Our fertiliser board bags product at district depots, where the sacks are still stacked by hand. We invite designs for a gantry bag palletizing robot, to be bought under a framework tender.

1. It stacks woven plastic sacks of 50 kg, 800 x 450 x 150 mm when filled, one at a time, at 300 an hour or more.
2. It picks from our existing roller tables. Sacks arrive lengthwise from the left. Roller tops are 660 mm above the floor. The rollers are 90 mm apart with 30 mm clear gaps, open from both sides to 120 mm below the roller tops.
3. Pallets are 1,200 x 1,000 mm, set either way round, and 150 mm high. They stand on the floor to the right of the table, with their centre 1,500 mm from the pick-up point. The finished stack is 1,600 mm high, pallet included.
4. Sacks are laid lengthwise or crosswise, within 30 mm of their planned place.
5. A pallet truck must reach the pallet from the front and from the right.
6. The machine is at most 3.6 m wide and 3.6 m high.
7. It weighs no more than 1,300 kg and may be bolted to the concrete floor.
8. Each depot has 380 V three-phase with 8 kW to spare, and air at 6 bar.
9. It works two shifts in salty dust.
10. The stop function follows IEC 60204-1, category 1. If the mains fail, nothing may sink and the sack may not be dropped.
11. Depot mechanics service it with hand tools. Wearing parts must be stock items from the trade.
12. We expect to order 120 machines a year, at a middle price. The maker builds welded and machined handling equipment, and there is no money for dies or moulds that serve only this machine.

---

**From the sack to the strokes**

The farthest sack centre lies 600 - 225 = 375 mm beyond the pallet's centre, so the sideways travel is 1,500 + 375 = 1,875 mm. I take 2,070. Front to back the pallet needs 750 mm, and I take 1,000.

Woven sacks leak air and shed dust, which rules out suction cups. Side clamps let a loose filling sag. The gaps in the table suggest a fork: two combs that swing in between the rollers from both sides. Each has eight 14 mm stainless fingers at 90 mm pitch, which leaves 8 mm on each side in a 30 mm gap. While they swing, the tips dip about 24 mm below their shut position. With the tines 10 mm under the roller tops they reach 48 mm deep, and 120 is open.

The same dip sets the lift. Over the bare pallet the tines' undersides must stay above 174 mm, and over the full stack above 1,624. A stroke of 1,600 mm takes them from 148 to 1,748.

**Two posts and an arm**

A four-post gantry over the pallet would carry its load between supports, but its posts and beams would stand around the pallet truck. I put two 200 mm square uprights behind the work, a crossbeam that climbs them, and an arm that reaches forward over the pallet. The front and right stay open. The price is overhang. Gripper, slide and sack weigh about 111 kg and hang up to 1,525 mm ahead of the uprights.

About the feet's front edge, arm and load pull forward with 110 x 0.88 + 111 x 1.43 = 255 kg m. Portal and counterweights hold back about 797 x 0.2 = 160. The machine therefore depends on its eight M20 floor anchors. At rest the rear four share 9.81 x (255 - 160) / 0.36 = 2.6 kN. Their pull in a stop, and what the depots' concrete holds, must be worked out before release.

At the lift rails arm and load make a moment of 9.81 x (111 x 1.5 + 110 x 0.95) = 2.7 kN m. The guide blocks stand 490 mm apart, so even if one upright took it all, each block would see 5.4 kN of its 38.7.

**The crossbeam wants to twist**

The crossbeam is two 80 x 80 x 4 tubes, 340 mm from centre to centre, with a rail on each. The arm twists them with 9.81 x (111 x 1.41 + 110 x 0.87) = 2.5 kN m, which pulls one tube forward and pushes the other back with 7.3 kN. In bending alone, each would move between 3 and 12 mm, depending on how firmly its ends are held. At the sack that means 25 to 100 mm.

A single large box tube would be stiffer, but the arm's leads and the carriage's end stops pass between my two tubes. I keep the pair and tie it at mid-span with a C-shaped yoke behind the carriage's way. Now the tubes must twist as well as bend. With J = 4 x 76³ = 1.76 million mm⁴, and the yoke taken as rigid, torsion alone holds the arm to 2.5 kN m / (4GJ / 1,310 mm) = 5.8 mrad, or 8 mm at the sack. Doublers lead the yoke's moment into the tubes' corners.

The arm is easier. Its 4 mm sides are 390 mm deep at the root and carry 2.2 kN m at 11 MPa.

**Lifting 391 kg with 2 kW**

Crossbeam, arm, gripper and sack come to about 391 kg. Unbalanced, that is 326 N m at the 85 mm sprockets, just to stand still. Two steel counterweights of 130 x 175 x 760 mm, 136 kg each, slide inside the uprights. With their guides they leave 1,150 N, or 98 N m. Longer weights would run out of upright: 760 mm plus the stroke and the overtravel nearly fills it.

Two motors would need electronic levelling, so one servo stands between two cross shafts and drives both sides. Ball screws of this length would stand in salty dust. I use 12B roller chain, which every depot can buy. Accelerating at 2 m/s² takes (391 + 274) x 2 + 1,150 = 2,480 N, or 211 N m. Stopping a descent from 0.8 m/s in 0.2 s takes 324 N m. The hypoid gearbox is rated at 350, only 8 % more on estimated masses, and in braking the drive's limit of 15.4 N m lets 15.4 x 30 / 0.92 = 502 through. Either the gearbox's peak rating covers that, or the limit must come down to 350 x 0.92 / 30 = 10.7 N m, which is still enough for this stop. The motor gives 6.4 x 30 x 0.92 = 177 N m continuously and more than twice that briefly. Its 10 N m brake holds a static 3.3.

**The other axes**

| Axis | Needs | Has, rated |
|---|---|---|
| Traverse, 221 kg at 2 m/s² | 442 N | 7.2 x 7.5 x 0.87 / 0.0357 = 1,300 N |
| Reach, 111 kg at 2 m/s² | 222 N | 3.2 x 10 x 0.95 / 0.0357 = 850 N |
| Turn, about 6.6 kg m² to 180°/s in 0.4 s | 52 N m | 1.27 x 50 x 0.9 = 57 N m, rated at 55 |

Traverse and reach run on 30 mm toothed belts, which need no oil in the dust. Both driving pulleys have a bearing beyond them, so the gearbox shafts do not carry the belts as cantilevers. A crossed roller bearing carries the gripper, and the turn gearbox gives torque only. A stop in 0.2 s takes 104 N m of the motor's 160 peak, but the gearbox's own rating is still to be confirmed. A loose drag ring allows 190° each way before it meets a pin, which protects the gripper's hose and lead.

Each jaw is worked by a 50 mm air cylinder: 1,178 N on a 69 mm lever gives 82 N m, rated at 68 to allow for friction. Half a sack caught in an emergency stop on the way down, at 4 m/s², and half the press plate's 483 N at 6 bar, both taken at the tine tips, would ask (345 + 242) x 0.11 = 65 N m. That leaves too little under a 50 kg sack, so a regulator ahead of the plate's valve holds it to 3 bar, and the jaws need (345 + 121) x 0.11 = 51 N m. The press plate steadies the sack while the arm moves.

**Making 120 a year without dies**

The structure is sawn tube and laser-cut S235 plate, welded and painted. Welding pulls long frames out of true, so the rail pads get their seats and ledges milled afterwards. The left saddle is the datum and the right one has 1 mm of float, so the two uprights do not fight each other. The plates and brackets of slide and gripper are mostly 6061 aluminium, milled or laser-cut. The fingers and the press plate, which touch the sack, are 304 stainless. Rails, bearings, chains, belts, gearboxes and cylinders are bought.

The lift motor's leads go up the middle post. Most others rise in a duct on the left upright and pass through up to three cable chains. One air hose passes through all three and feeds the valves on the gripper.

**Putting it up and keeping it running**

The portal is anchored first. The counterweights are lowered in from the top, then come shafts, sheaves and chains. The crossbeam is screwed to its blocks and levelled with the jack screws of the chain anchors. Arm and slide follow, and the gripper goes on as one tested unit with six M10 screws. Idlers sit in slots with tension screws. The arm's cover lifts off, and the turn motor comes out through a window in the slide.

**Against the brief**

- Sack and rate: met on paper. The worst cycle is 2 x (1.6 s lift + 2.4 s traverse) plus about 1 s for the jaws and plate, so 9 s against 12.
- Table, pallet and stack height: met, with 124 mm over the full stack.
- Placing within 30 mm: to be tested. The 8 mm of droop is only the crossbeam's share; those of yoke, arm and guides have to be added. The sack must also be let go above its neighbours, so it falls about 150 + 24 + 14 = 188 mm.
- Access: met. The portal reaches 150 mm forward, to its stop lugs, and the pallet's back edge lies at least 600 - 225 = 375 mm out.
- Width: met, 3,236 mm from the left foot plate to the traverse motor's plug. Height: met, 3,211 mm over the lift motor.
- Mass: estimated at 1,000 kg. The more cautious masses that I used above add up to 1,138, still under 1,300. To be weighed.
- Supply: power met, 6.5 kW of 8: the motors' 2 + 1.5 + 1 + 0.4 = 4.9, and 1.6 for losses and the 24 V supply. In an emergency stop the jaws need 51 N m of the 68 that they have at 6 bar, so 4.5 bar must reach the gripper. The pressure lost on the way is to be tested, and so is whether the press plate steadies the sack at 3 bar.
- Dust: motors are IP65, the pillow blocks, flange units and idlers have sealed bearings, and guide blocks have double wipers. The sheave, fork and turning bearings would let the dust in if they were open, so they too are sealed on both sides. Life in salt is to be tested. Life over two shifts isn't shown: fatigue of the crossbeam's welds and wear of guides, chains and gearboxes need their sums first.
- Stop: all four drives brake under power within 0.2 s, then the lift brake drops. To be tested with a sack.
- Mains failure: the lift brake drops at once, and the jaw valves keep their side without current. If the depot's air failed too, the receiver's would flow back out and let the sack go, so a non-return valve sits between filter regulator and dump valve, where the receiver can still be vented. Sack and press plate at rest ask (245 + 121) x 0.11 = 40 N m, or 3.6 of the 6 bar, so the receiver's 5 l can lose 5 x 2.4 = 12 l of free air before the jaws give. How long that takes is to be tested. If the depots' power cuts last longer, the receiver must grow.
- Service: hand tools are enough for the drives, but a counterweight needs a hoist. Before work on the gripper the dump valve is locked shut and the press plate's regulator turned back until its gauge shows nought, since it can hold 3 bar in the plate's cylinder. Stock wearing parts: missed in part, since the weights' acetal guides, the sheaves and the finger combs are our own pieces. I ask the board: can depots borrow a hoist, and may these three come from us as spares?
- Price: not costed.

Two more weak spots remain. At the top, the yoke would meet the top beam after 40 of the buffers' 49 mm. A full-speed hit brings 0.5 x 665 x 0.8² = 213 J to two buffers of 270 J each, so I expect less squeeze, but it needs a test. And with the reach fully in and the traverse at an end, open fingers can touch a lower stop lug. That corner lies outside the pallet, so the controller keeps open fingers out of the innermost 75 mm of reach. From there outward they clear the lug by 17 mm or more at any turn.

design.py (build123d, millimetres) builds the pieces and their assembly, and ends with product, the parts list, where each made piece names the folder of its shop programs. Its other words: bodies: what moves as one, the first standing still; joins: how the copies of a body hold; joints: a tree, each at 0 in the pose drawn; stops: copies that meet at the end of a range; loops: pins that close a linkage; couples: gears, screws, belts and cables; followers: pushed along until they touch; cables: drawn only; order: each copy with the way it comes from, and how far; show: about six seconds of the product at work; stands: false if it is held, hung or bolted down; mounted: what a wall, door or bench holds; pushed: stays until it is moved on; yearly: how many are made in a year; spec: the ratings, loads, sizes and flows of such a product; turn: leaves its place by turning; drives: what moves each axis; tools: tool points with their payload. Part 1 of 6:

FILE: design.py
"""Gantry bag palletizer: a two-column portal with lift, traverse, reach and turn axes and a fork gripper.

x runs to the right from the portal's middle, y back from the uprights' front faces, z up from the floor.
"""
import math
from collections import namedtuple

from build123d import *


X, Y, Z = Vector(1, 0, 0), Vector(0, 1, 0), Vector(0, 0, 1)
SIDES = (-1, 1)
ON = (Align.CENTER, Align.CENTER, Align.MIN)
UNDER = (Align.CENTER, Align.CENTER, Align.MAX)
Tube = namedtuple("Tube", "w h wall r")

LEAD_IN = 0.5  # chamfer at the mouth of each bore

# ---- Standard parts
PITCH = {3: 0.5, 4: 0.7, 5: 0.8, 6: 1, 8: 1.25, 10: 1.5, 12: 1.75, 14: 2, 16: 2, 20: 2.5}
CLEAR = {3: 3.4, 4: 4.5, 5: 5.5, 6: 6.6, 8: 9, 10: 11, 14: 15.5, 16: 17, 20: 21}
CAP_HEAD = {3: (5.5, 2.5), 4: (7, 3), 5: (8.5, 4), 6: (10, 5), 8: (13, 6), 10: (16, 8), 12: (18, 10), 14: (21, 12)}  # ISO 4762: head, key
BUTTON_HEAD = {3: (5.7, 1.65, 2), 4: (7.6, 2.2, 2.5), 5: (9.5, 2.75, 3), 6: (10.5, 3.3, 4)}  # ISO 7380: head, height, key
HEX_HEAD = {6: 4, 8: 5.3}  # ISO 4017: height
NUT = {4: (7, 3.2), 6: (10, 5.2), 8: (13, 6.8), 12: (18, 10.8), 16: (24, 14.8), 20: (30, 18)}  # ISO 4032: flats, height
LOCK_NUT, THIN_NUT = {16: 19.6, 20: 24}, {16: 8}  # ISO 7040 and ISO 4035: height
WASHER = {8: (8.4, 16, 1.6), 10: (10.5, 20, 2), 12: (13, 24, 2.5), 14: (15, 28, 2.5), 16: (17, 30, 3), 20: (21, 37, 3)}  # ISO 7089
KEY = {14: (5, 5, 3), 19: (6, 6, 3.5), 20: (6, 6, 3.5), 22: (8, 7, 4), 25: (8, 7, 4), 28: (8, 7, 4), 30: (8, 7, 4)}  # DIN 6885: width, height, depth in the shaft
Clip = namedtuple("Clip", "groove t lug back hole wide gap grams")  # DIN 471
CIRCLIP = {12: Clip(11.5, 1, 3.3, 1.8, 1.7, 3.4, 3.3, 0.5), 16: Clip(15.2, 1, 3.7, 2.2, 1.7, 3.4, 3.3, 0.76),
           20: Clip(19, 1.2, 4, 2.6, 2, 4, 3.6, 1.3), 25: Clip(23.9, 1.2, 4.4, 3, 2, 4, 4.2, 1.8)}
Rail = namedtuple("Rail", "w h waist pitch screw hole head sink top gap block_w block_l steel_l holes deep")
RAIL_30 = Rail(28, 26, 20.5, 80, 8, 9, 14, 12, 45, 6, 60, 97.4, 70, (40, 40), 10)
RAIL_20 = Rail(20, 17.5, 14.6, 60, 5, 6, 9.5, 8.5, 30, 4.6, 44, 77.5, 50.5, (36, 32), 6)
Pad = namedtuple("Pad", "w seat bar ledge")  # a rail's pad: width, height of the milled seat, height of the bar, width of the datum ledge
Servo = namedtuple("Servo", "frame length cap spigot circle screw flange shaft shaft_l socket")
LIFT_SERVO = Servo(110, 225, 30, 95, 130, 8, 12, 19, 45, 28)
TRAVERSE_SERVO = Servo(130, 140, 40, 110, 145, 8, 12, 22, 45, 28)
REACH_SERVO = Servo(80, 120, 25, 70, 90, 5, 8, 19, 35, 12)
TURN_SERVO = Servo(60, 105, 25, 50, 70, 4, 7, 14, 30, 12)
LIFT_RATIO, TRAVERSE_RATIO, REACH_RATIO, TURN_RATIO = 30, 7.5, 10, 50
AngleBox = namedtuple("AngleBox", "foot back w flange shaft end")  # right-angle gearbox, from its output axis
LIFT_BOX = AngleBox(86, 119, 112, 100, 28, 109)  # size 75 hypoid gearbox
TRAVERSE_BOX = AngleBox(72, 102, 103, 95, 25, 165)  # size 63 worm gearbox; its long shaft reaches an outboard bearing
BOX_OFFSET, BOX_KEY_END, BOX_FOOT_HOLES, BOX_EARS, BOX_EAR_Y, BOX_EAR_T = 63, 109, (100, 85), (-101, 151), 35, 12
PLANET_D, PLANET_SPIGOT, PLANET_CIRCLE, PLANET_SHAFT, PLANET_SHAFT_L = 80, 60, 70, 20, 52  # size 80 planetary gearbox
REACH_GEARBOX_L, TURN_GEARBOX_L = 92, 108
REACH_FLANGE, REACH_SPIGOT, REACH_CIRCLE, REACH_SHAFT_L = (90, 90, 10), 80, 100, 68  # the reach's has an output flange and a long shaft
CHAIN_PITCH, CHAIN_ROLLER, CHAIN_INNER, CHAIN_W, CHAIN_H = 19.05, 12.07, 11.68, 22.7, 16.13  # roller chain ISO 606 12B-1
CHAIN_PIN, CHAIN_INNER_LINK, LINK_T, LINK_PLATFORM, LINK_HOLES, LINK_W = 5.72, 15.62, 1.85, 13.5, 38.1, 52  # its pin, and its K1 attachment link
LEAF_H, LEAF_W, LEAF_ANCHOR, LEAF_ANCHOR_IN, LEAF_ANCHOR_PIN = 12, 13.2, 12, 20, 42  # leaf chain ISO 4347 LH0823, and its anchor bolt
SPROCKET_TEETH, SPROCKET_T, SPROCKET_HUB, SPROCKET_L = 28, 11.1, 70, 40
SPROCKET_R = CHAIN_PITCH / 2 / math.sin(math.pi / SPROCKET_TEETH)
BELT_PITCH, BELT_W, BELT_BACK, BELT_LAND, BELT_TOOTH = 8, 30, 1.55, 0.69, 3.2  # timing belt HTD 8M
PULLEY_TEETH, PULLEY_W, PULLEY_FLANGE = 28, 36, 76
PULLEY_R = PULLEY_TEETH * BELT_PITCH / (2 * math.pi)
CLAMP_W, CLAMP_T, CLAMP_HOLES, CLAMP_END, TRAVERSE_CLAMP_L, REACH_CLAMP_L = 54, 12, 41, 8, 15 * BELT_PITCH, 10 * BELT_PITCH  # toothed clamping plates for 8M belt
Buffer = namedtuple("Buffer", "d stud")  # cellular polyurethane, as long as it is wide; it gives way by 70 %
LARGE_BUFFER, SMALL_BUFFER, BUFFER_STUD_L = Buffer(70, 12), Buffer(50, 10), 20
Stop = namedtuple("Stop", "buffer overtravel buffer_at sensor_at")  # overtravel: from the range's end to the buffer; places on the stop's plate
STOP_T = 25
SENSOR_D, SENSOR_L, SENSOR_PROUD = 18, 60, 8  # the sensor's face lies behind that of a buffer squeezed solid

# ---- Pillow block UCP206
UCP_H = 42.9  # shaft height
UCP_L = 165  # length of the foot
UCP_A = 48  # width of the foot
UCP_E = 121  # bolt spacing
UCP_HOLE = 17  # bolt slot width
UCP_SLOT = 21  # bolt slot length
UCP_G = 17  # foot thickness at the bolts
UCP_TOP = 84  # height in all
UCP_BODY = 31  # width of the housing round the bearing
UCP_BORE = 30  # shaft diameter
UCP_SEAT = 62  # ball seat of the insert
UCP_B = 38.1  # inner ring's length
UCP_SHORT = 15.9  # inner ring from the middle to its short end
UCP_BO = 19  # insert's outer ring width
UCP_RIM = 39.7  # inner ring's outside
UCP_GRUB = 6  # two grub screws, 120 degrees apart
UCP_KEY = 3  # hexagon key for them
UCP_END = 5  # grub screws from the long end

# ---- Flange unit UCFL205
UCFL_A = 130  # length of the flange
UCFL_W = 68  # width of the flange
UCFL_E = 99  # bolt spacing
UCFL_HOLE = 16  # bolt hole
UCFL_G = 14  # flange thickness
UCFL_HUB = 27  # height of the housing
UCFL_I = 16  # height of the bearing's middle
UCFL_BORE = 25  # shaft diameter
UCFL_SEAT = 52  # ball seat of the insert
UCFL_B = 34.1  # inner ring's length
UCFL_SHORT = 14.3  # inner ring from the middle to its short end
UCFL_BO = 17  # insert's outer ring width
UCFL_RIM = 33.7  # inner ring's outside
UCFL_GRUB = 6  # two grub screws, 120 degrees apart
UCFL_KEY = 3  # hexagon key for them
UCFL_END = 5  # grub screws from the long end

# ---- Bore circlip DIN 472 52 x 2
BORE_CLIP_T = 2  # ring thickness
BORE_CLIP_LUG = 6.7  # height of the lugs, across the ring
BORE_CLIP_B = 4.7  # ring's width opposite the gap
BORE_CLIP_HOLE = 2.5  # plier holes
BORE_CLIP_GROOVE = 55  # groove diameter
BORE_CLIP_GAP = 7.6  # gap between the lugs, fitted

# ---- Bare ring terminal 6 mm2, M5
EARTH_HOLE = 5.3  # hole in the palm
EARTH_B = 9.5  # palm width
EARTH_T = 1.7  # palm thickness
EARTH_L = 23  # length overall
EARTH_TUBE = 5.5  # tube diameter
EARTH_INNER = 3.8  # tube bore
EARTH_BARREL = 8  # tube length for the crimp

# ---- Portal
UPRIGHT = Tube(200, 200, 6, 12)
UPRIGHT_X, UPRIGHT_Y, PORTAL_H = 1345, UPRIGHT.h / 2, 2790
SPAN = 2 * UPRIGHT_X - UPRIGHT.w
FOOT, FOOT_T, ANCHOR_PITCH = 400, 20, 320
STUB_L = 280  # the upright's slotted lower end is a short tube of its own
STUB_Z, UPRIGHT_Z = FOOT_T + STUB_L / 2, FOOT_T + STUB_L
STUB_WINDOW, STUB_WINDOW_Y, STUB_SLOT = (200, 110), 28, 40  # the chain's idler goes in here
DOUBLER, DOUBLER_FRONT, DOUBLER_T, IDLER_JACK_L = (100, 128), 43, 16, 70  # backs the wall at the idler, and holds its jack screw
FOOT_GUSSET, GUSSET_X = (90, 200, 10), 65
TOP_BEAM, TIE, POST = Tube(120, 120, 4, 8), Tube(100, 180, 4, 8), Tube(80, 80, 3, 6)
TIE_Y, TIE_Z = UPRIGHT.h - TIE.w / 2, 340
TIE_TOP = TIE_Z + TIE.h / 2
POST_Y = TOP_BEAM.w + POST.h / 2
CABLE_HOLE = 50
SEAT, SEAT_T, SEAT_Y, SEAT_TUBE_L = (130, 276), 10, 30, 55
LIFT_PAD, LIFT_RAIL_L, LIFT_RAIL_Z = Pad(70, 13, 16, 21), 2260, 1640
DUCT_W, DUCT_DEEP, DUCT_L, DUCT_T = 126, 90, 1095, 2  # two lengths end to end
DUCT_Y, DUCT_Z, DUCT_SCREWS = UPRIGHT.h - DUCT_W / 2, 1550, (-450, 450)
DUCT_HOLE, POST_HOLE = (-SPAN / 2 + DUCT_DEEP / 2, TIE_Y), (0, POST_Y)  # the leads come up out of the low tie here
CONNECTOR, CONNECTOR_X, CONNECTOR_HOLES = (160, 95, 70), -410, (140, 60)
EARTH_X = CONNECTOR_X - 160  # the frame's earth screw
TANK_D, TANK_L, TANK_X, TANK_H, TANK_FEET = 130, 420, -484, 152, (240, 60)
DUMP_VALVE_L, NON_RETURN_L = 50, 32
LUG_L, LUG_W, LUG_HEAD, LUG_X, LUG_GUSSET, LUG_GUSSET_X = 150, 40, (60, 106), 1416, (45, 80, 8), 1429  # the lift's stop lugs
LIFT_STOP = Stop(LARGE_BUFFER, 10, (114, 16), (120, 69))

# ---- Lift drive and counterweights
SHAFT_D, SHAFT_Y, SHAFT_Z = 30, 55, PORTAL_H + SEAT_T + LIFT_BOX.foot
PILLOW_X = (203, 1216)
BEARING_PAD = (170, 50, SHAFT_Z - UCP_H - PORTAL_H)
COUPLING_D, COUPLING_L, COUPLING_X, COUPLING_SCREW = 65, 90, 70, 27
Axle = namedtuple("Axle", "d seat_l collar collar_l taper_l shoulder stud plain stud_l flats")  # a stud axle, with spanner flats on the stud's end
AXLE_NOSE, AXLE_FLATS_L = 4, 8  # beyond the bearing, and beyond the thread
IDLER_AXLE = Axle(20, PULLEY_W, 44, 14, 3, 27, 16, 16, 54, 10)  # of the chain and belt idlers
AXLE_REACH = IDLER_AXLE.collar_l + PULLEY_W / 2
CHAIN_X = SPAN / 2 + UPRIGHT.wall + AXLE_REACH
CHAIN_RUN = 143 * CHAIN_PITCH  # the loop closes round an idler in the upright's foot
SHAFT_FROM, SHAFT_TO = 120, CHAIN_X + 7
SHAFT_L, SHAFT_KEY_L, SHAFT_KEY_END = SHAFT_TO - SHAFT_FROM, 32, 22
ANCHOR_L, ANCHOR_GAP, ANCHOR_BOLTS, ANCHOR_JACK_L = 152, 120, 50, 45  # chain anchor; its jack screws level the crossbeam
ANCHOR_Z = SHAFT_Z - 48.5 * CHAIN_PITCH
SHEAVE_R, SHEAVE_RIM, SHEAVE_W, SHEAVE_GROOVE, SHEAVE_X, SHEAVE_Z = 65, 69, 22, 14.5, 1385, 2860
SHEAVE_Y = UPRIGHT_Y - SHEAVE_R
SHEAVE_BEARING, SHEAVE_SEAT = (25, 52, 15), 51.98  # 6205 in an N7 seat
SHEAVE_AXLE = Axle(SHEAVE_BEARING[0], SHEAVE_BEARING[2], 44, UPRIGHT_X + UPRIGHT.w / 2 - SHEAVE_X - SHEAVE_BEARING[2] / 2, 20, 31, 20, 10, 49, 13)
CHEEK_T, CHEEK = 12, [(-7, -160), (108, -160), (108, -70), (0, 72), (-50, 0), (-50, -40), (-7, -85)]  # about the sheave's axis
WEIGHT, WEIGHT_X, WEIGHT_Z, WEIGHT_SCREWS = (130, 175, 760), 1370, 820, [(-15, -55), (-15, 55)]  # 136 kg each
WEIGHT_LUG, WEIGHT_LUG_Z = (40, 36, 20), 65  # holds the leaf chain behind the saddle
GUIDE, GUIDE_T, GUIDE_SLEEVE = 184, 15, 16

# ---- Crossbeam
LIFT_AT, LIFT_LOW, LIFT_HIGH = 1970, 840, 2440  # height of the crossbeam's middle
BEAM, BEAM_L, BEAM_GAP, END_POST = Tube(80, 80, 4, 8), 2850, 340, Tube(100, 80, 4, 8)
BEAM_H = BEAM_GAP + BEAM.w
SADDLE_T, SADDLE_SEAT, SADDLE_TAB, SADDLE_TAB_H, LIFT_BLOCKS = 20, 4, (-35, 40), 570, 490  # the tabs' edges are measured from the rail
TONGUE_L, TONGUE_H, TONGUE_SLOT, TONGUE_SLOT_W = 57, 100, 20, 10  # carries the chain anchor
SADDLE_Y = SADDLE_SEAT - LIFT_PAD.seat - RAIL_30.top
BEAM_BACK = SADDLE_Y - SADDLE_T
BEAM_Y, BEAM_FRONT = BEAM_BACK - BEAM.h / 2, BEAM_BACK - BEAM.h
BEAM_CABLE_X, BEAM_CABLE_HOLE = -860, 30
TRAVERSE_PAD, TRAVERSE_RAIL_L = Pad(35, 13, 16, 7), 2720
TRAVERSE_PAD_L = TRAVERSE_RAIL_L / 2  # two lengths end to end
DATUM, DATUM_X, DATUM_Y, DATUM_BOLTS = (40, 24, 30), -480, -10, 28  # the traverse's reference sensor, on the lower tube
YOKE, YOKE_STUB_L, YOKE_L = Tube(80, 50, 5, 10), 112, 390  # ties the tubes at mid-span, behind the carriage's way, against the arm's twist
BEAM_DOUBLER_L, BEAM_DOUBLER_T = 120, 10  # leads a yoke stub's moment into the tube's corners; the tray sits on three more
DOUBLER_BACK = BEAM_BACK + BEAM_DOUBLER_T
THRUST_PAD, THRUST_PAD_Z = (130, 64, 10), 1925  # the belt's pull presses the gearbox against it
SHELF, SHELF_T, SHELF_Y, SHELF_GUSSET = (235, 186), 10, -120, (90, 75, 6)
SHELF_Z = LIFT_AT - BEAM_GAP / 2 + BEAM.w / 2
TRAVERSE_DRIVE = Vector(1507, -85, SHELF_Z + SHELF_T + TRAVERSE_BOX.foot)
OUTBOARD_L, OUTBOARD_T, OUTBOARD_BOLTS, OUTBOARD_TILT = 165, 15, (-55, 10, 75), 40  # plate and flange unit before the traverse's pulley
TRAVERSE_BELT_Y, TRAVERSE_RUN = -176, 370 * BELT_PITCH
IDLER_PLATE_L, IDLER_PLATE_H, IDLER_PLATE_T, IDLER_SLOT_AT, IDLER_SLOT = 85, 70, 16, 33, 20
IDLER_RELIEF, IDLER_RELIEF_DROP, IDLER_RELIEF_R = 12, 30, 5  # in the reach's idler plate, from below the axle to the foot
TENSION_LUG = (30, IDLER_AXLE.collar_l, 12)
TRAY_W, TRAY_LIP, TRAY_T, TRAY_L, TRAY_FROM, TRAY_Z = 98, 36, 2, 1065, -900, 1820  # two lengths behind the lower tube
LIFT_ARM, LIFT_ARM_T, LIFT_ARM_Z, LIFT_ARM_DROP = (275, 120), 5, 2090, 20  # carries the lift's cable chain

# ---- Carriage and arm
TRAVERSE_AT, TRAVERSE_END = 155, 1035
CARRIAGE_W, CARRIAGE_T, CARRIAGE_SEAT, TRAVERSE_BLOCKS = 480, 12, 1, 396
CARRIAGE_BACK = BEAM_FRONT - TRAVERSE_PAD.seat - RAIL_30.top + CARRIAGE_SEAT
CARRIAGE_WINDOW, CARRIAGE_WINDOW_AT = (130, 56), (-60, 100)
CARRIAGE_STOP, CARRIAGE_STOP_Z = [(0, -40), (75, -75), (127, -75), (127, 35), (0, 35)], 80
TRAVERSE_STOP = Stop(LARGE_BUFFER, 30, (BEAM_Y - CARRIAGE_BACK, 0), (BEAM_Y - CARRIAGE_BACK, -55))
BELT_BLOCK_H, BELT_BLOCK_BOLTS, BELT_BLOCK_BOLT_DROP = 40, (-90, -30, 30, 90), 10
BELT_BLOCK_Z = TRAVERSE_DRIVE.Z - PULLEY_R - BELT_BACK
DATUM_GAP = 3  # between the reference sensor and its target, the belt block's back
CHAIN_ARM, CHAIN_ARM_T = (247, 60), 5  # carries the traverse's cable chain
ARM_W, ARM_T, ARM_FLANGE, ARM_ROOT, ARM_TIP = 326, 4, 60, CARRIAGE_BACK - CARRIAGE_T, -1740
ARM_L, ROOT_Z, TIP_Z = ARM_ROOT - ARM_TIP, (1780, 2170), (1865, 2038)
ARM_INSIDE = ARM_W / 2 - ARM_T
BELLY_SLOPE, ROOF_SLOPE = math.atan((TIP_Z[0] - ROOT_Z[0]) / ARM_L), math.atan((ROOT_Z[1] - TIP_Z[1]) / ARM_L)
BEARER, BEARER_L, BEARER_Z, NOSE_TIE = Tube(60, 40, 3, 6), 1507, 1890, Tube(80, 40, 3, 6)
BEARER_X, NOSE_TIE_Y = ARM_INSIDE - BEARER.w / 2, -1688
REACH_PAD, REACH_RAIL_L, REACH_RAIL_Y = Pad(25, 8, 10, 5), 1260, -1025
REACH_RAIL_Z = BEARER_Z + BEARER.h / 2 + REACH_PAD.seat
COVER_T, COVER_SKIRT, COVER_L, COVER_SCREW_PITCH, COVER_SCREW_DROP = 1.5, 25, 1477, 350, 14
NOSE_BOW, NOSE_R, NOSE_FLANGE, NOSE_H, NOSE_SCREWS = 40, 540, 42, 178, (20, 60, 135)  # screws: from the tip, and two heights
HANDLE_W, HANDLE_H, HANDLE_D, HANDLE_AT = 130, 60, 8, 1250
DRIVE_FORK, DRIVE_FORK_X, DRIVE_FORK_BOLTS = (120, 100, 72), 66, (56, 70)  # the reach's drive fork: depth, height, length along the shaft
FORK_CHEEK, FORK_GAP, FORK_THROAT, FORK_BEARING, FORK_SEAT, FORK_SHOULDER = 12, 42, 50, (20, 47, 14), 46.98, 41  # 6204 in an N7 seat
REACH_BELT_X, REACH_DRIVE_Y, REACH_RUN = 100, -294, 173 * BELT_PITCH
ARM_TRAY_W, ARM_TRAY_H, ARM_TRAY_T, ARM_TRAY_L, ARM_TRAY_Y, ARM_TRAY_SCREWS = 163, 58, 2, 1060, -1180, (-495, -165, 165, 495)
JUNCTION, JUNCTION_Z, JUNCTION_BOLTS, JUNCTION_LEAD_H = (150, 40, 26), 1830, 134, 16  # distribution box in the arm's root
JUNCTION_SOCKETS = ("reach out", "reach in", "gripper", "trunk", "traverse left", "traverse right")  # along its top edge
SOCKET_D, SOCKET_L, SOCKET_PITCH, LEAD_PLUG_L, SENSOR_LEAD = 12, 8, 20, 40, 4.5  # IEC 61076-2-101 M12

# ---- Slide and turning unit
REACH_AT, REACH_IN, REACH_OUT = -1150, -525, -1525
SLIDE_W, SLIDE_L, SLIDE_T, REACH_BLOCKS, SLIDE_WINDOW, SLIDE_WINDOW_AT = 306, 170, 15, 90, (102, 94), (15, 11)
SLIDE_Z = REACH_RAIL_Z + RAIL_20.top
REACH_DRIVE_Z = SLIDE_Z + SLIDE_T + BELT_BACK + PULLEY_R
REACH_CHAIN_Y, REACH_CHAIN_BOLTS, REACH_BRACKET_T = -65, (28, 20), 3  # the cable chain's end on the slide
BUMPER, BUMPER_X, BUMPER_BOLTS = (50, 25, 35), -35, 30  # meets the reach's buffer
REACH_STOP_L, REACH_STOP_H, REACH_STOP_CORNER = 154, 27, 14  # the buffer above the bearer, and the corner left open for a lead
HOUSING_W, HOUSING_L, HOUSING_T, HOUSING_Z, HOUSING_RECESS = 188, 144, 30, 1692, (90, 14)
HANGER_T, HANGER_BOLTS, HANGER_WINDOW = 15, 120, (70, 130)
HANGER_X, HANGER_H = (HOUSING_W - HANGER_T) / 2, SLIDE_Z - HOUSING_Z - HOUSING_T
REACH_STOP = Stop(SMALL_BUFFER, 10, (ARM_INSIDE + BUMPER_X, 0), (ARM_INSIDE - HANGER_X, 0))
RING_BORE, RING_D, RING_T, RING_INNER_CIRCLE, RING_OUTER_CIRCLE, RING_SUNK = 55, 120, 15, 65, 105, 5  # crossed roller bearing
RING_Z = HOUSING_Z + RING_SUNK - RING_T
FLANGE_D, FLANGE_CIRCLE, FLANGE_PILOT, FLANGE_RECESS, FLANGE_PIN, FLANGE_PIN_DEEP = 160, 125, 80, 8, 10, 10  # ISO 9409-1-125-6-M10
FLANGE_NECK, FLANGE_H, FLANGE_HUB = 80, 30, 7  # the hub reaches on through the bearing, for the key's length
DRAG_D, DRAG_T, DRAG_PLAY, DRAG_REACH, DRAG_HALF = 100, 8, 0.3, 96, 15  # drag ring: it lets the flange turn 190 degrees each way
PEG_R, STOP_PIN, STOP_PIN_R, STOP_PIN_ANGLE = 70, (12, 40), 88, 50  # its peg on the flange, and its pins in the housing
DOWEL_PRESS = 0.02  # the ISO 2338 m6 pins hang in holes that are reamed this much under
STOP_PIN_SEAT, FLANGE_PIN_SEAT = STOP_PIN[0] - DOWEL_PRESS, FLANGE_PIN - DOWEL_PRESS
FLANGE_T = FLANGE_H - DRAG_T - DRAG_PLAY
FLANGE_Z = RING_Z - FLANGE_H

# ---- Gripper: y and z from the middle of the jaws' shafts
GRIPPER_W, GRIPPER_L, GRIPPER_T, GRIPPER_CORNER = 340, 480, 12, 18
SPIGOT_H, SPIGOT_STUB, SPIGOT_BORE, DOWEL_L = 6, 50, 30, 20  # centre and clock the gripper on the flange
END_T, END_L, END_ABOVE, END_BELOW, END_BOLTS, END_WINDOW, END_WINDOW_Z = 15, 444, 120, 45, (-180, -60, 60, 180), (130, 36), 10
JAW_Z = FLANGE_Z - GRIPPER_T - END_ABOVE
JAW_Y, JAW_SHAFT_D, JAW_SHAFT_L, JAW_OPEN = 150, 25, 420, 60
JAW_ARM_X, JAW_ARM_T, JAW_HUB, JAW_ARM_END, JAW_KEY_L = 65, 20, 52, 30, 20
BAR, BAR_OUT, BAR_DROP, BAR_BOLTS = (660, 30, 15), 120, 97, 16
FINGERS, FINGER_PITCH, FINGER_D, FINGER_R, FINGER_DROP, FINGER_TINE, COMB_ROD_DROP = 8, 90, 14, 28, 235, 230, 43
FINGER_CHAMFER, JAW_BORE = 2, JAW_SHAFT_D + 0.03
CRANK, CRANK_T, CRANK_X, CRANK_EYE = 80, 15, 112, 30
CYLINDER_SIDE, CYLINDER_BORE, CYLINDER_STROKE, CYLINDER_L, CYLINDER_TAIL, ROD_D, ROD_OUT, ROD_THREAD = 65, 50, 80, 186, 27, 20, 37, 32  # ISO 15552
CLEVIS_W, CLEVIS_GAP, CLEVIS_BASE, FORK_W, FORK_L = 60, 32, 16, 32, 64  # its rear clevis MP2, and the rod clevis ISO 8140
ROD_SHOULDER, ROD_SETTING = CYLINDER_TAIL + CYLINDER_L + ROD_OUT + CYLINDER_STROKE, 4  # rod out; the lock nut stands off the shoulder, so the jaw can be set both ways
CYLINDER_PINS = ROD_SHOULDER + ROD_SETTING + THIN_NUT[16] + FORK_L
PIVOT_Y = JAW_Y + CRANK * math.sin(math.radians(JAW_OPEN / 2)) - CYLINDER_PINS
PIVOT_Z = CRANK * math.cos(math.radians(JAW_OPEN / 2))
PIVOT_LUG_W, PIVOT_LUG_T, PIVOT_LUG_NOSE, PIVOT_LUG_BOLTS = CLEVIS_GAP - 0.2, 34, 12, (-4, 14)  # the bolts lie so far behind the pin
SACK_PLATE, SACK_PLATE_T, SACK_PLATE_LIP, KEY_HOLE = (400, 210), 3, 18, 18
PRESS_BODY, PRESS_L, PRESS_HEAD_T, PRESS_BOLTS = (46, 110, 145), 167, 12, (30, 92)  # guided cylinder over the sack plate
PRESS_BORE, PRESS_STROKE, PRESS_ROD, PRESS_GUIDE, PRESS_GUIDES, PRESS_PORTS = 32, 100, 16, 20, 78, (22, 122)
PRESS_VALVE_Y, PRESS_HOLE_Y = -175, 122
VALVE, VALVE_Z, VALVE_BOLTS = (130, 40, 26), 85, 44
SPLITTER, SPLITTER_Y, SPLITTER_BOLTS = (140, 32, 22), 170, 128
BAG_KG = 50

# ---- Cable chains: bend radius, width over the side links, link height, drawn place of the bend's centre, fixed end, screw at the ends
Carrier = namedtuple("Carrier", "r w h centre fixed screw")
LIFT_CARRIER = Carrier(120, 116, 22, Vector(-1056, DUCT_Y, 1282), 1560, 4)
TRAVERSE_CARRIER = Carrier(66, 92, 22, Vector(680, DOUBLER_BACK + TRAY_W / 2, TRAY_Z + TRAY_T + 11 + 66), -50, 4)
REACH_CARRIER_R, REACH_CARRIER_W, REACH_CARRIER_H, ARM_TRAY_Z = 75, 58, 14, SLIDE_Z + SLIDE_T + 3  # it lies on its side, above the slide
REACH_CARRIER = Carrier(REACH_CARRIER_R, REACH_CARRIER_W, REACH_CARRIER_H,
                        Vector(TRAVERSE_AT - ARM_INSIDE + ARM_TRAY_T + REACH_CARRIER_H / 2 + REACH_CARRIER_R, -1448, ARM_TRAY_Z + ARM_TRAY_T + REACH_CARRIER_W / 2), -980, 3)
CARRIER_END_L, CARRIER_LEG, CARRIER_EDGE = 40, 80, 1.5  # the end brackets, the links that lie flat before a rolling bend, and the links' chamfer


# ======================================================================== Shared features
def at(x, y, z, up=Z, along=None):
    """A place: the piece's z points along up, its x along along."""
    return Location(Plane((x, y, z), x_dir=(Y if abs(up.X) > 0.9 else X) if along is None else along, z_dir=up))


def grid(a, b, x=0, y=0):
    return [(x + i * a / 2, y + j * b / 2) for i in SIDES for j in SIDES]


def circle(d, count, start=0):
    return [(d / 2 * math.cos(t), d / 2 * math.sin(t)) for t in (math.radians(start + 360 * k / count) for k in range(count))]


def row(pitch, count):
    return [(k - (count - 1) / 2) * pitch for k in range(count)]


def rail_holes(rail, length):
    return row(rail.pitch, int((length - 2 * rail.head) // rail.pitch) + 1)


def turned(profile):
    """A solid of revolution about z from its (radius, z) outline."""
    with BuildPart() as part:
        with BuildSketch(Plane.XZ):
            Polygon(*profile, align=None)
        revolve(axis=Axis.Z)
    return part.part


def blind_thread(d, depth):
    """The room of a blind tapped hole below z = 0: thread, three more pitches of core hole, and the drill's point."""
    core, floor = round(d - PITCH[d], 1) / 2, depth + 3 * PITCH[d]
    return turned([(0, 0), (d / 2, 0), (d / 2, -depth), (core, -depth), (core, -floor), (0, -floor - 0.6 * core)])


def lead_in(d):
    """The chamfer at the mouth of a bore that begins at z = 0 and runs down."""
    return turned([(0, 0), (d / 2 + LEAD_IN, 0), (d / 2 - LEAD_IN, -2 * LEAD_IN), (0, -2 * LEAD_IN)])


def keyway_top(d):
    return d / 2 - KEY[d][2] + KEY[d][1] + 0.3


def keyed_bore(d, play=0.0):
    """A hub's bore with its DIN 6885 keyway toward +x."""
    with BuildSketch() as bore:
        Circle(d / 2 + play)
        Rectangle(keyway_top(d), KEY[d][0], align=(Align.MIN, Align.CENTER))
    return bore.sketch


def tube(size, length):
    """Hollow section along x, centred."""
    with BuildPart() as part:
        with BuildSketch(Plane.YZ):
            RectangleRounded(size.w, size.h, size.r)
            RectangleRounded(size.w - 2 * size.wall, size.h - 2 * size.wall, size.r - size.wall, mode=Mode.SUBTRACT)
        extrude(amount=length / 2, both=True)
    return part.part


Fold = namedtuple("Fold", "t radii points")  # sheet thickness, inside radius at each corner, (y, z) corners of the sheet's middle line


def folded(fold):
    """The section of a folded sheet."""
    points = [Vector(*p) for p in fold.points]
    ways = [(b - a).normalized() for a, b in zip(points, points[1:])]
    lefts = [Vector(-w.Y, w.X) for w in ways]
    mitres = [lefts[0], *((a + b) / (1 + a.dot(b)) for a, b in zip(lefts, lefts[1:])), lefts[-1]]
    faces = {s: [p + m * (s * fold.t / 2) for p, m in zip(points, mitres)] for s in SIDES}
    with BuildSketch() as section:
        Polygon(*faces[-1], *faces[1][::-1], align=None)
        for k, radius in enumerate(fold.radii, 1):
            inner = 1 if ways[k - 1].cross(ways[k]).Z > 0 else -1
            for s in SIDES:
                fillet(section.vertices().sort_by_distance(faces[s][k])[0], radius + fold.t * (s != inner))
    return section.sketch


def channel(width, depth, t):
    """A U whose back lies on z = 0."""
    return Fold(t, (t, t), [(-(width - t) / 2, depth), (-(width - t) / 2, t / 2), ((width - t) / 2, t / 2), ((width - t) / 2, depth)])


def rail_pad(size, rail, length):
    """The seat is milled once the pad is welded on; the rail's -y side is pushed against the ledge."""
    with BuildPart() as pad:
        with Locations((0, -rail.w / 2 - size.ledge)):
            Box(length, size.w, size.bar, align=(Align.CENTER, Align.MIN, Align.MIN))
        with Locations((0, -rail.w / 2, size.seat)):
            Box(length, size.w, size.bar, align=(Align.CENTER, Align.MIN, Align.MIN), mode=Mode.SUBTRACT)
        with Locations(*[(x, 0) for x in rail_holes(rail, length)]):
            Hole(rail.screw / 2)
    return pad.part


def gusset(foot, height, t):
    """A triangle in the corner at the origin, clipped for the seam and at both tips."""
    with BuildPart() as plate:
        with BuildSketch():
            Polygon((12, 0), (foot, 0), (foot, 12), (12, height), (0, height), (0, 12), align=None)
        extrude(amount=t)
    return plate.part


def carrier_bolts(carrier):
    """The two screws of a cable chain's end bracket, across its width."""
    return [s * (carrier.w / 2 - 9.5) for s in SIDES]


# ======================================================================== Portal
def make_foot_plate():
    with BuildPart() as plate:
        with BuildSketch():
            RectangleRounded(FOOT, FOOT, 20)
            with GridLocations(ANCHOR_PITCH, ANCHOR_PITCH, 2, 2):
                Circle(12, mode=Mode.SUBTRACT)  # M20 floor anchors
            Circle(12, mode=Mode.SUBTRACT)  # drain
        extrude(amount=FOOT_T)
    return plate.part


def make_foot_gusset():
    return gusset(*FOOT_GUSSET)


def make_upright_foot():
    with BuildPart() as stub:
        add(tube(UPRIGHT, STUB_L))
        with BuildSketch(Plane.XY.offset(UPRIGHT.h / 2)):
            with Locations((0, STUB_WINDOW_Y)):
                RectangleRounded(*STUB_WINDOW, 10)
        extrude(amount=-UPRIGHT.wall, mode=Mode.SUBTRACT)
        with BuildSketch(Plane.XZ.offset(-UPRIGHT.w / 2)):  # the idler's axle slides here to tension the chain
            with Locations((0, UPRIGHT_Y - SHAFT_Y)):
                SlotCenterToCenter(STUB_SLOT, CLEAR[IDLER_AXLE.stud])
        extrude(amount=UPRIGHT.wall, mode=Mode.SUBTRACT)
    return stub.part


def make_idler_doubler():
    """About the slot's middle; x points up, y to the front."""
    with BuildPart() as plate:
        with BuildSketch():
            with Locations((0, DOUBLER_FRONT)):
                RectangleRounded(*DOUBLER, 10, align=(Align.CENTER, Align.MAX))
            SlotCenterToCenter(STUB_SLOT, CLEAR[IDLER_AXLE.stud], mode=Mode.SUBTRACT)
        extrude(amount=DOUBLER_T)
        with Locations(at(DOUBLER[0] / 2, 0, DOUBLER_T / 2, X)):
            Hole(4, DOUBLER[0] / 2)  # M8 for the jack screw
    return plate.part


def make_right_upright():
    return tube(UPRIGHT, PORTAL_H - UPRIGHT_Z)


def make_left_upright():
    middle = (PORTAL_H + UPRIGHT_Z) / 2
    holes = [(DUCT_Z + half + z - middle, UPRIGHT_Y - DUCT_Y) for half in row(DUCT_L, 2) for z in DUCT_SCREWS]
    with BuildPart() as upright:
        add(make_right_upright())
        with Locations(*[(x, y, UPRIGHT.h / 2) for x, y in holes]):
            Hole(3, UPRIGHT.wall)  # M6 for the duct
    return upright.part


def make_top_beam():
    return tube(TOP_BEAM, SPAN)


def make_low_tie():
    with BuildPart() as tie:
        add(tube(TIE, SPAN))
        with Locations(*[(x, y - TIE_Y, TIE.h / 2) for x, y in (POST_HOLE, DUCT_HOLE)]):
            Hole(CABLE_HOLE / 2, TIE.wall)
        with Locations(*[(x, y, TIE.h / 2) for x, y in grid(*TANK_FEET, TANK_X)], at(EARTH_X, -TIE.w / 2, 0, -Y)):
            Hole(2.5, TIE.wall)
        with Locations(at(CONNECTOR_X, -TIE.w / 2, 0, -Y)):
            Hole(CABLE_HOLE / 2, TIE.wall)
            with GridLocations(*CONNECTOR_HOLES, 2, 2):
                Hole(2.5, TIE.wall)
    return tie.part


def make_middle_post():
    return tube(POST, PORTAL_H - TIE_TOP)


def make_seat_tube():
    return tube(TOP_BEAM, SEAT_TUBE_L)


def make_gearbox_seat():
    with BuildPart() as seat:
        with BuildSketch():
            RectangleRounded(*SEAT, 8)
        extrude(amount=SEAT_T)
        with Locations(*[(s * BOX_EAR_Y, SHAFT_Y - ear - SEAT_Y) for s in SIDES for ear in BOX_EARS]):
            Hole(4)
    return seat.part


def make_bearing_pad():
    with BuildPart() as pad:
        Box(*BEARING_PAD, align=ON)
        with Locations(*[(s * UCP_E / 2, 0, BEARING_PAD[2]) for s in SIDES]):
            add(blind_thread(14, 30), mode=Mode.SUBTRACT)
    return pad.part


def make_lift_rail_pad():
    return rail_pad(LIFT_PAD, RAIL_30, LIFT_RAIL_L)


def make_sheave_cheek():
    with BuildPart() as cheek:
        with BuildSketch() as outline:
            Polygon(*CHEEK, align=None)
            fillet(outline.vertices(), 10)
            Circle(CLEAR[SHEAVE_AXLE.stud] / 2, mode=Mode.SUBTRACT)
        extrude(amount=CHEEK_T)
    return cheek.part


def stop_plate(corners, stop):
    """A plate that stands on its edge at x = 0, tapped for a buffer and, M18 x 1, for a sensor."""
    with BuildPart() as plate:
        with BuildSketch() as outline:
            Polygon(*corners, align=None)
            fillet(outline.vertices().group_by(Axis.X)[-1], 12)
        extrude(amount=STOP_T)
        for point, d in ((stop.buffer_at, stop.buffer.stud), (stop.sensor_at, SENSOR_D)):
            with Locations(point):
                Hole(d / 2)
    return plate.part


def make_stop_lug():
    """x runs forward from the upright; the head reaches inward, over the beam tube."""
    edge, neck, inner = LUG_W / 2, LUG_L - LUG_HEAD[0], LUG_HEAD[1] - LUG_W / 2
    return stop_plate([(0, -edge), (LUG_L, -edge), (LUG_L, inner), (neck, inner), (neck, edge), (0, edge)], LIFT_STOP)


def make_stop_gusset():
    return gusset(*LUG_GUSSET)


DUCT_FOLD = channel(DUCT_W, DUCT_DEEP, DUCT_T)


def make_cable_duct():
    with BuildPart() as duct:
        with BuildSketch(Plane.YZ):
            add(folded(DUCT_FOLD))
        extrude(amount=DUCT_L / 2, both=True)
        with Locations(*[(x, 0) for x in DUCT_SCREWS]):
            Hole(CLEAR[6] / 2)
    return duct.part


def make_duct_bridge():
    """Spans the duct's flanges and carries the fixed end of the lift's cable chain."""
    with BuildPart() as bridge:
        Box(CARRIER_END_L, DUCT_W - 2 * DUCT_T, 5, align=ON)
        with Locations(*[(0, y) for y in carrier_bolts(LIFT_CARRIER)]):
            Hole(2)
    return bridge.part


# ======================================================================== Lift drive
def make_cross_shaft():
    width, _, sunk = KEY[SHAFT_D]
    with BuildPart() as shaft:
        Cylinder(SHAFT_D / 2, SHAFT_L, rotation=(0, 90, 0))
        with BuildSketch(Plane.XY.offset(SHAFT_D / 2)):
            with GridLocations(SHAFT_L - 2 * SHAFT_KEY_END, 1, 2, 1):
                SlotOverall(SHAFT_KEY_L, width)
        extrude(amount=-sunk, mode=Mode.SUBTRACT)
    return shaft.part


def axle_tip(axle):
    """Diameter of the stud's end, inside the thread's core."""
    return axle.flats + 3


def stud_axle(axle):
    """Along z: a stud below 0, plain and then threaded; a collar that tapers to the bearing's inner ring; a seat, and a circlip groove."""
    groove, ring = CIRCLIP[axle.d][:2]
    r, top, end, tip = axle.d / 2, axle.collar_l + axle.seat_l, AXLE_FLATS_L - axle.stud_l, axle_tip(axle) / 2
    with BuildPart() as part:
        add(turned([(0, -axle.stud_l), (tip, -axle.stud_l), (tip, end), (axle.stud / 2, end + axle.stud / 2 - tip), (axle.stud / 2, 0), (axle.collar / 2, 0),
                    (axle.collar / 2, axle.collar_l - axle.taper_l), (axle.shoulder / 2, axle.collar_l), (r, axle.collar_l), (r, top), (groove / 2, top), (groove / 2, top + ring + 0.1),
                    (r, top + ring + 0.1), (r, top + AXLE_NOSE - 1), (r - 1, top + AXLE_NOSE), (0, top + AXLE_NOSE)]))
        with Locations(*[(0, s * (axle.flats + axle.stud) / 2, end) for s in SIDES]):  # a spanner holds it here while its nut is tightened
            Box(axle.stud, axle.stud, AXLE_FLATS_L, align=UNDER, mode=Mode.SUBTRACT)
    return part.part


def make_idler_axle():
    with BuildPart() as axle:
        add(stud_axle(IDLER_AXLE))
        with Locations(at(0, 0, IDLER_AXLE.collar_l / 2, X)):
            Hole(3)  # M6 for the belts' tension screw
    return axle.part


def make_sheave_axle():
    return stud_axle(SHEAVE_AXLE)


def make_sheave():
    half, seat, groove, ring = SHEAVE_W / 2, SHEAVE_SEAT / 2, BORE_CLIP_GROOVE, BORE_CLIP_T
    floor = SHEAVE_BEARING[2] / 2
    with BuildPart() as sheave:
        with BuildSketch(Plane.XZ):
            Polygon((seat - 3, -half), (SHEAVE_RIM - 1, -half), (SHEAVE_RIM, 1 - half), (SHEAVE_RIM, half - 1), (SHEAVE_RIM - 1, half), (seat + 0.5, half),
                    (seat, half - 0.5), (seat, floor + ring + 0.1), (groove / 2, floor + ring + 0.1), (groove / 2, floor), (seat, floor), (seat, -floor), (seat - 3, -floor), align=None)
            with Locations((SHEAVE_R - LEAF_H / 2, 0)):  # the leaf chain runs on a flat tread between two flanges
                Rectangle(LEAF_H, SHEAVE_GROOVE, align=(Align.MIN, Align.CENTER), mode=Mode.SUBTRACT)
        revolve(axis=Axis.Z)
    return sheave.part


def make_counterweight():
    """+x is the outer side."""
    with BuildPart() as weight:
        Box(*WEIGHT, align=ON)
        with Locations(*[(x, y, WEIGHT[2]) for x, y in WEIGHT_SCREWS], *[at(x, y, 0, -Z) for x, y in WEIGHT_SCREWS]):
            add(blind_thread(10, 21), mode=Mode.SUBTRACT)
        with Locations((SHEAVE_X - WEIGHT_X, 0, WEIGHT[2])):
            add(blind_thread(LEAF_ANCHOR, LEAF_ANCHOR_IN + 8), mode=Mode.SUBTRACT)
    return weight.part


def make_weight_guide():
    """Slides in the upright; +x is the outer side."""
    with BuildPart() as guide:
        with BuildSketch():
            RectangleRounded(GUIDE, GUIDE, 10)
            with Locations((CHAIN_X - UPRIGHT_X, 0)):  # the drive chain's rear run passes here
                RectangleRounded(36, 120, 8, mode=Mode.SUBTRACT)
            with Locations((SHEAVE_X - UPRIGHT_X, 0)):
                Circle(30, mode=Mode.SUBTRACT)  # room for the leaf chain's anchor and its nut
            with Locations(*[(WEIGHT_X - UPRIGHT_X + x, y) for x, y in WEIGHT_SCREWS]):
                Circle(GUIDE_SLEEVE / 2 + 0.1, mode=Mode.SUBTRACT)
        extrude(amount=GUIDE_T)
    return guide.part


# ======================================================================== Crossbeam
SADDLE_BLOCK_BOLTS = [p for s in SIDES for p in grid(*RAIL_30.holes, 0, s * LIFT_BLOCKS / 2)]
TONGUE_Z = round(ANCHOR_Z - LIFT_AT)
SADDLE_ANCHOR_BOLTS = [(CHAIN_X - UPRIGHT_X, TONGUE_Z + s * ANCHOR_BOLTS / 2) for s in SIDES]
SADDLE_SEAT_FROM, SADDLE_SEAT_R, SADDLE_FLOAT = 190, 4, 1
SADDLE_PINS, SADDLE_PIN_D = grid(60, 240, 10), 8  # locate it in the welding jig


def saddle(play):
    """x runs outward from the rail, z forward. The blocks' seats are milled once it is welded on, and end at a ledge, with this play."""
    (inner, outer), corner = SADDLE_TAB, (Align.MIN, Align.CENTER)
    with BuildPart() as plate:
        with BuildSketch():
            with Locations((inner, 0)):
                Rectangle(BEAM_L / 2 - UPRIGHT_X - inner, BEAM_H, align=corner)
                RectangleRounded(outer - inner, SADDLE_TAB_H, 8, align=corner)
            with Locations((inner - TONGUE_L, TONGUE_Z)):
                Rectangle(TONGUE_L, TONGUE_H, align=corner)
            with Locations(*SADDLE_ANCHOR_BOLTS):
                SlotCenterToCenter(TONGUE_SLOT, TONGUE_SLOT_W, rotation=90, mode=Mode.SUBTRACT)
        extrude(amount=SADDLE_T)
        with BuildSketch() as seats:
            with Locations(*[(RAIL_30.block_w / 2 + play, s * (SADDLE_SEAT_FROM + RAIL_30.block_l)) for s in SIDES]):
                RectangleRounded(2 * RAIL_30.block_w, 2 * RAIL_30.block_l, SADDLE_SEAT_R, align=(Align.MAX, Align.CENTER))
        extrude(seats.sketch, amount=SADDLE_SEAT, mode=Mode.SUBTRACT)
        with Locations(*SADDLE_BLOCK_BOLTS):
            Hole(CLEAR[8] / 2)
        with Locations(*SADDLE_PINS):
            Hole(SADDLE_PIN_D / 2)
    return plate.part


def make_right_saddle():
    return saddle(SADDLE_FLOAT)


def make_left_saddle():
    """The datum side: its ledges bear on the blocks."""
    with BuildPart() as plate:
        add(mirror(saddle(0), Plane.YZ, mode=Mode.PRIVATE))
    return plate.part


WEIGHT_LUG_HOLE = SHEAVE_Y - SHEAVE_R - SADDLE_Y


def make_weight_lug():
    """Its -y face is welded to the saddle."""
    with BuildPart() as lug:
        Box(*WEIGHT_LUG, align=(Align.CENTER, Align.MIN, Align.MIN))
        with Locations((0, WEIGHT_LUG_HOLE)):
            Hole(LEAF_ANCHOR / 2)
    return lug.part


ANCHOR_CHAIN = SHAFT_Y - SPROCKET_R - SADDLE_Y  # the chain's middle, from the saddle
ANCHOR_WEB, ANCHOR_SINK, ANCHOR_LINK_BOLTS = round(ANCHOR_CHAIN - LINK_PLATFORM, 1), 6.5, grid(2 * CHAIN_PITCH, LINK_HOLES)


def make_chain_anchor():
    """A C round the saddle's tongue: x points up, and the chain's attachment links are screwed to its top."""
    with BuildPart() as anchor:
        with Locations((0, 0, ANCHOR_WEB)):
            Box(ANCHOR_L, LINK_W, ANCHOR_WEB + SADDLE_T, align=UNDER)
        Box(ANCHOR_GAP, LINK_W, SADDLE_T, align=UNDER, mode=Mode.SUBTRACT)
        with Locations(*[at(x, y, 0, -Z) for x, y in ANCHOR_LINK_BOLTS]):
            CounterBoreHole(CLEAR[6] / 2, 5.5, ANCHOR_SINK)
        with GridLocations(ANCHOR_BOLTS, 1, 2, 1):
            Hole(4)
        with Locations(at(0, 0, -SADDLE_T / 2, X)):
            Hole(4)  # M8 for the jack screws
    return anchor.part


def make_beam_tube():
    with BuildPart() as beam:
        add(tube(BEAM, BEAM_L))
        with Locations(at(BEAM_CABLE_X, 0, -BEAM.h / 2, -Z)):  # cable way and vent
            Hole(BEAM_CABLE_HOLE / 2, BEAM.wall)
        with Locations(*[at(DATUM_X + s * DATUM_BOLTS / 2, BEAM.w / 2, -DATUM_Y, Y) for s in SIDES]):  # M4 for the reference sensor
            Hole(2, BEAM.wall)
    return beam.part


def make_end_post():
    return tube(END_POST, BEAM_GAP - BEAM.w)


def make_beam_doubler():
    with BuildPart() as doubler:
        Box(BEAM_DOUBLER_L, BEAM.w, BEAM_DOUBLER_T, align=ON)
    return doubler.part


def make_yoke_stub():
    return tube(YOKE, YOKE_STUB_L)


def make_yoke_spine():
    return tube(YOKE, YOKE_L)


def make_thrust_pad():
    with BuildPart() as pad:
        with BuildSketch():
            RectangleRounded(*THRUST_PAD[:2], 5)
        extrude(amount=THRUST_PAD[2])
    return pad.part


def make_traverse_rail_pad():
    return rail_pad(TRAVERSE_PAD, RAIL_30, TRAVERSE_PAD_L)


SHELF_X, OUTBOARD_Y = BEAM_L / 2 + SHELF[0] / 2, SHELF_Y - SHELF[1] / 2 + OUTBOARD_T / 2
OUTBOARD_SCREWS = [(TRAVERSE_DRIVE.X + x, OUTBOARD_Y) for x in OUTBOARD_BOLTS]


def make_drive_shelf():
    with BuildPart() as shelf:
        with BuildSketch() as outline:
            Rectangle(*SHELF)
            fillet(outline.vertices().group_by(Axis.X)[-1], 10)
            with Locations(*grid(*BOX_FOOT_HOLES, TRAVERSE_DRIVE.X - SHELF_X, TRAVERSE_DRIVE.Y - SHELF_Y)):
                Circle(5, mode=Mode.SUBTRACT)
        extrude(amount=SHELF_T)
        with Locations(*[(x - SHELF_X, y - SHELF_Y) for x, y in OUTBOARD_SCREWS]):
            Hole(CLEAR[8] / 2)
    return shelf.part


def make_outboard_plate():
    """About the traverse's drive shaft; its -y edge is screwed to the shelf."""
    with BuildPart() as plate:
        with BuildSketch() as outline:
            with Locations((-TRAVERSE_BOX.foot, 0)):
                Rectangle(OUTBOARD_L, 2 * TRAVERSE_BOX.foot, align=(Align.MIN, Align.CENTER))
            fillet(outline.vertices().group_by(Axis.Y)[-1], 8)
            Circle(TRAVERSE_BOX.shaft / 2 + 7.5, mode=Mode.SUBTRACT)
        extrude(amount=OUTBOARD_T)
        with Locations(*circle(UCFL_E, 2, OUTBOARD_TILT)):
            Hole(6)
        with Locations(*[at(x, -TRAVERSE_BOX.foot, OUTBOARD_T / 2, -Y) for x in OUTBOARD_BOLTS]):
            add(blind_thread(8, 18), mode=Mode.SUBTRACT)
    return plate.part


def make_shelf_gusset():
    with BuildPart() as plate:
        with BuildSketch():
            Polygon((0, 0), (SHELF_GUSSET[0], 0), (SHELF_GUSSET[0], 10), (10, SHELF_GUSSET[1] - 5), (0, SHELF_GUSSET[1] - 5), align=None)
        extrude(amount=SHELF_GUSSET[2])
    return plate.part


def idler_plate(above, below, forked):
    with BuildPart() as plate:
        with BuildSketch():
            with Locations((0, -below)):
                Rectangle(IDLER_PLATE_L, above + below, align=(Align.MIN, Align.MIN))
            with Locations((IDLER_SLOT_AT, 0)):
                SlotCenterToCenter(IDLER_SLOT, CLEAR[IDLER_AXLE.stud], mode=Mode.SUBTRACT)
            if forked:  # the idler slides in from the side
                Rectangle(IDLER_SLOT_AT, CLEAR[IDLER_AXLE.stud], align=(Align.MIN, Align.CENTER), mode=Mode.SUBTRACT)
        extrude(amount=IDLER_PLATE_T)
    return plate.part


def make_traverse_idler_plate():
    return idler_plate(IDLER_PLATE_H / 2, IDLER_PLATE_H / 2, forked=False)

def make_reach_idler_plate():
    foot = REACH_DRIVE_Z - BEARER_Z - NOSE_TIE.h / 2
    with BuildPart() as plate:
        add(idler_plate(IDLER_PLATE_H / 2, foot, forked=True))
        with BuildSketch():  # the slide runs in here while it squeezes its buffer
            with Locations((0, -IDLER_RELIEF_DROP)):
                RectangleRounded(2 * IDLER_RELIEF, foot, IDLER_RELIEF_R, align=(Align.CENTER, Align.MAX))
        extrude(amount=IDLER_PLATE_T, mode=Mode.SUBTRACT)
    return plate.part


def make_tension_lug():
    with BuildPart() as lug:
        Box(*TENSION_LUG, align=ON)
        Hole(CLEAR[6] / 2)
    return lug.part


def chain_tray(fold, length, bolts, hole):
    with BuildPart() as part:
        with BuildSketch(Plane.YZ):
            add(folded(fold))
        extrude(amount=length / 2, both=True)
        with Locations(*bolts):
            Hole(hole / 2)
    return part.part


TRAY_FOLD, TRAY_X = channel(TRAY_W, TRAY_LIP, TRAY_T), TRAY_FROM + TRAY_L / 2


def make_traverse_tray():
    return chain_tray(TRAY_FOLD, TRAY_L, [(TRAVERSE_CARRIER.fixed - CARRIER_END_L / 2 - TRAY_X, y) for y in carrier_bolts(TRAVERSE_CARRIER)], CLEAR[4])


def chain_arm(size, t, middle, drop, carrier):
    """A flat arm from x = 0, with two M4 for a cable chain's end."""
    with BuildPart() as arm:
        with BuildSketch() as outline:
            Rectangle(*size, align=(Align.MIN, Align.CENTER))
            fillet(outline.vertices().group_by(Axis.X)[-1], 8)
        extrude(amount=t)
        with Locations(*[(middle + side, -drop) for side in carrier_bolts(carrier)]):
            Hole(2)
    return arm.part


def make_lift_chain_arm():
    return chain_arm(LIFT_ARM, LIFT_ARM_T, DUCT_Y - BEAM_BACK, LIFT_ARM_DROP, LIFT_CARRIER)


# ======================================================================== Carriage and arm
CARRIAGE_BLOCK_BOLTS = [p for x, y in grid(TRAVERSE_BLOCKS, BEAM_GAP) for p in grid(*RAIL_30.holes, x, y)]
CARRIAGE_BELT_BOLTS = [(x, BELT_BLOCK_Z - BELT_BLOCK_BOLT_DROP - LIFT_AT) for x in BELT_BLOCK_BOLTS]
CARRIAGE_FORK_BOLTS = grid(*DRIVE_FORK_BOLTS, DRIVE_FORK_X + DRIVE_FORK[2] / 2, REACH_DRIVE_Z - LIFT_AT)
CARRIAGE_JUNCTION_BOLTS = [(s * JUNCTION_BOLTS / 2, JUNCTION_Z - LIFT_AT) for s in SIDES]
CARRIAGE_SEAT_W = (BEAM_H - BEAM_GAP + RAIL_30.block_w) / 2 + 1


def make_carriage_plate():
    with BuildPart() as plate:
        with BuildSketch():
            RectangleRounded(CARRIAGE_W, BEAM_H, 10)
            with Locations(CARRIAGE_WINDOW_AT):  # cable way
                RectangleRounded(*CARRIAGE_WINDOW, 20, mode=Mode.SUBTRACT)
        extrude(amount=CARRIAGE_T)
        with GridLocations(1, BEAM_H - CARRIAGE_SEAT_W, 1, 2):  # the blocks' seats, milled once the arm is welded on
            Box(CARRIAGE_W, CARRIAGE_SEAT_W, CARRIAGE_SEAT, align=ON, mode=Mode.SUBTRACT)
        with Locations(*CARRIAGE_BLOCK_BOLTS, *CARRIAGE_BELT_BOLTS, *CARRIAGE_FORK_BOLTS):
            Hole(CLEAR[8] / 2)
        with Locations(*CARRIAGE_JUNCTION_BOLTS):
            Hole(2)
    return plate.part


def make_carriage_stop():
    """x runs back from the carriage, y up from the buffer."""
    return stop_plate(CARRIAGE_STOP, TRAVERSE_STOP)


def make_traverse_chain_arm():
    with BuildPart() as arm:
        add(chain_arm(CHAIN_ARM, CHAIN_ARM_T, TRAVERSE_CARRIER.centre.Y - CARRIAGE_BACK, 0, TRAVERSE_CARRIER))
        with Locations(*grid(CLAMP_HOLES, 2 * CLAMP_END, TRAVERSE_BELT_Y - CARRIAGE_BACK)):  # the belt clamps' inner screws and their key pass here
            Hole(CAP_HEAD[5][0] / 2 + 0.75)
    return arm.part


BELT_BLOCK_FRONT = CARRIAGE_BACK - TRAVERSE_BELT_Y
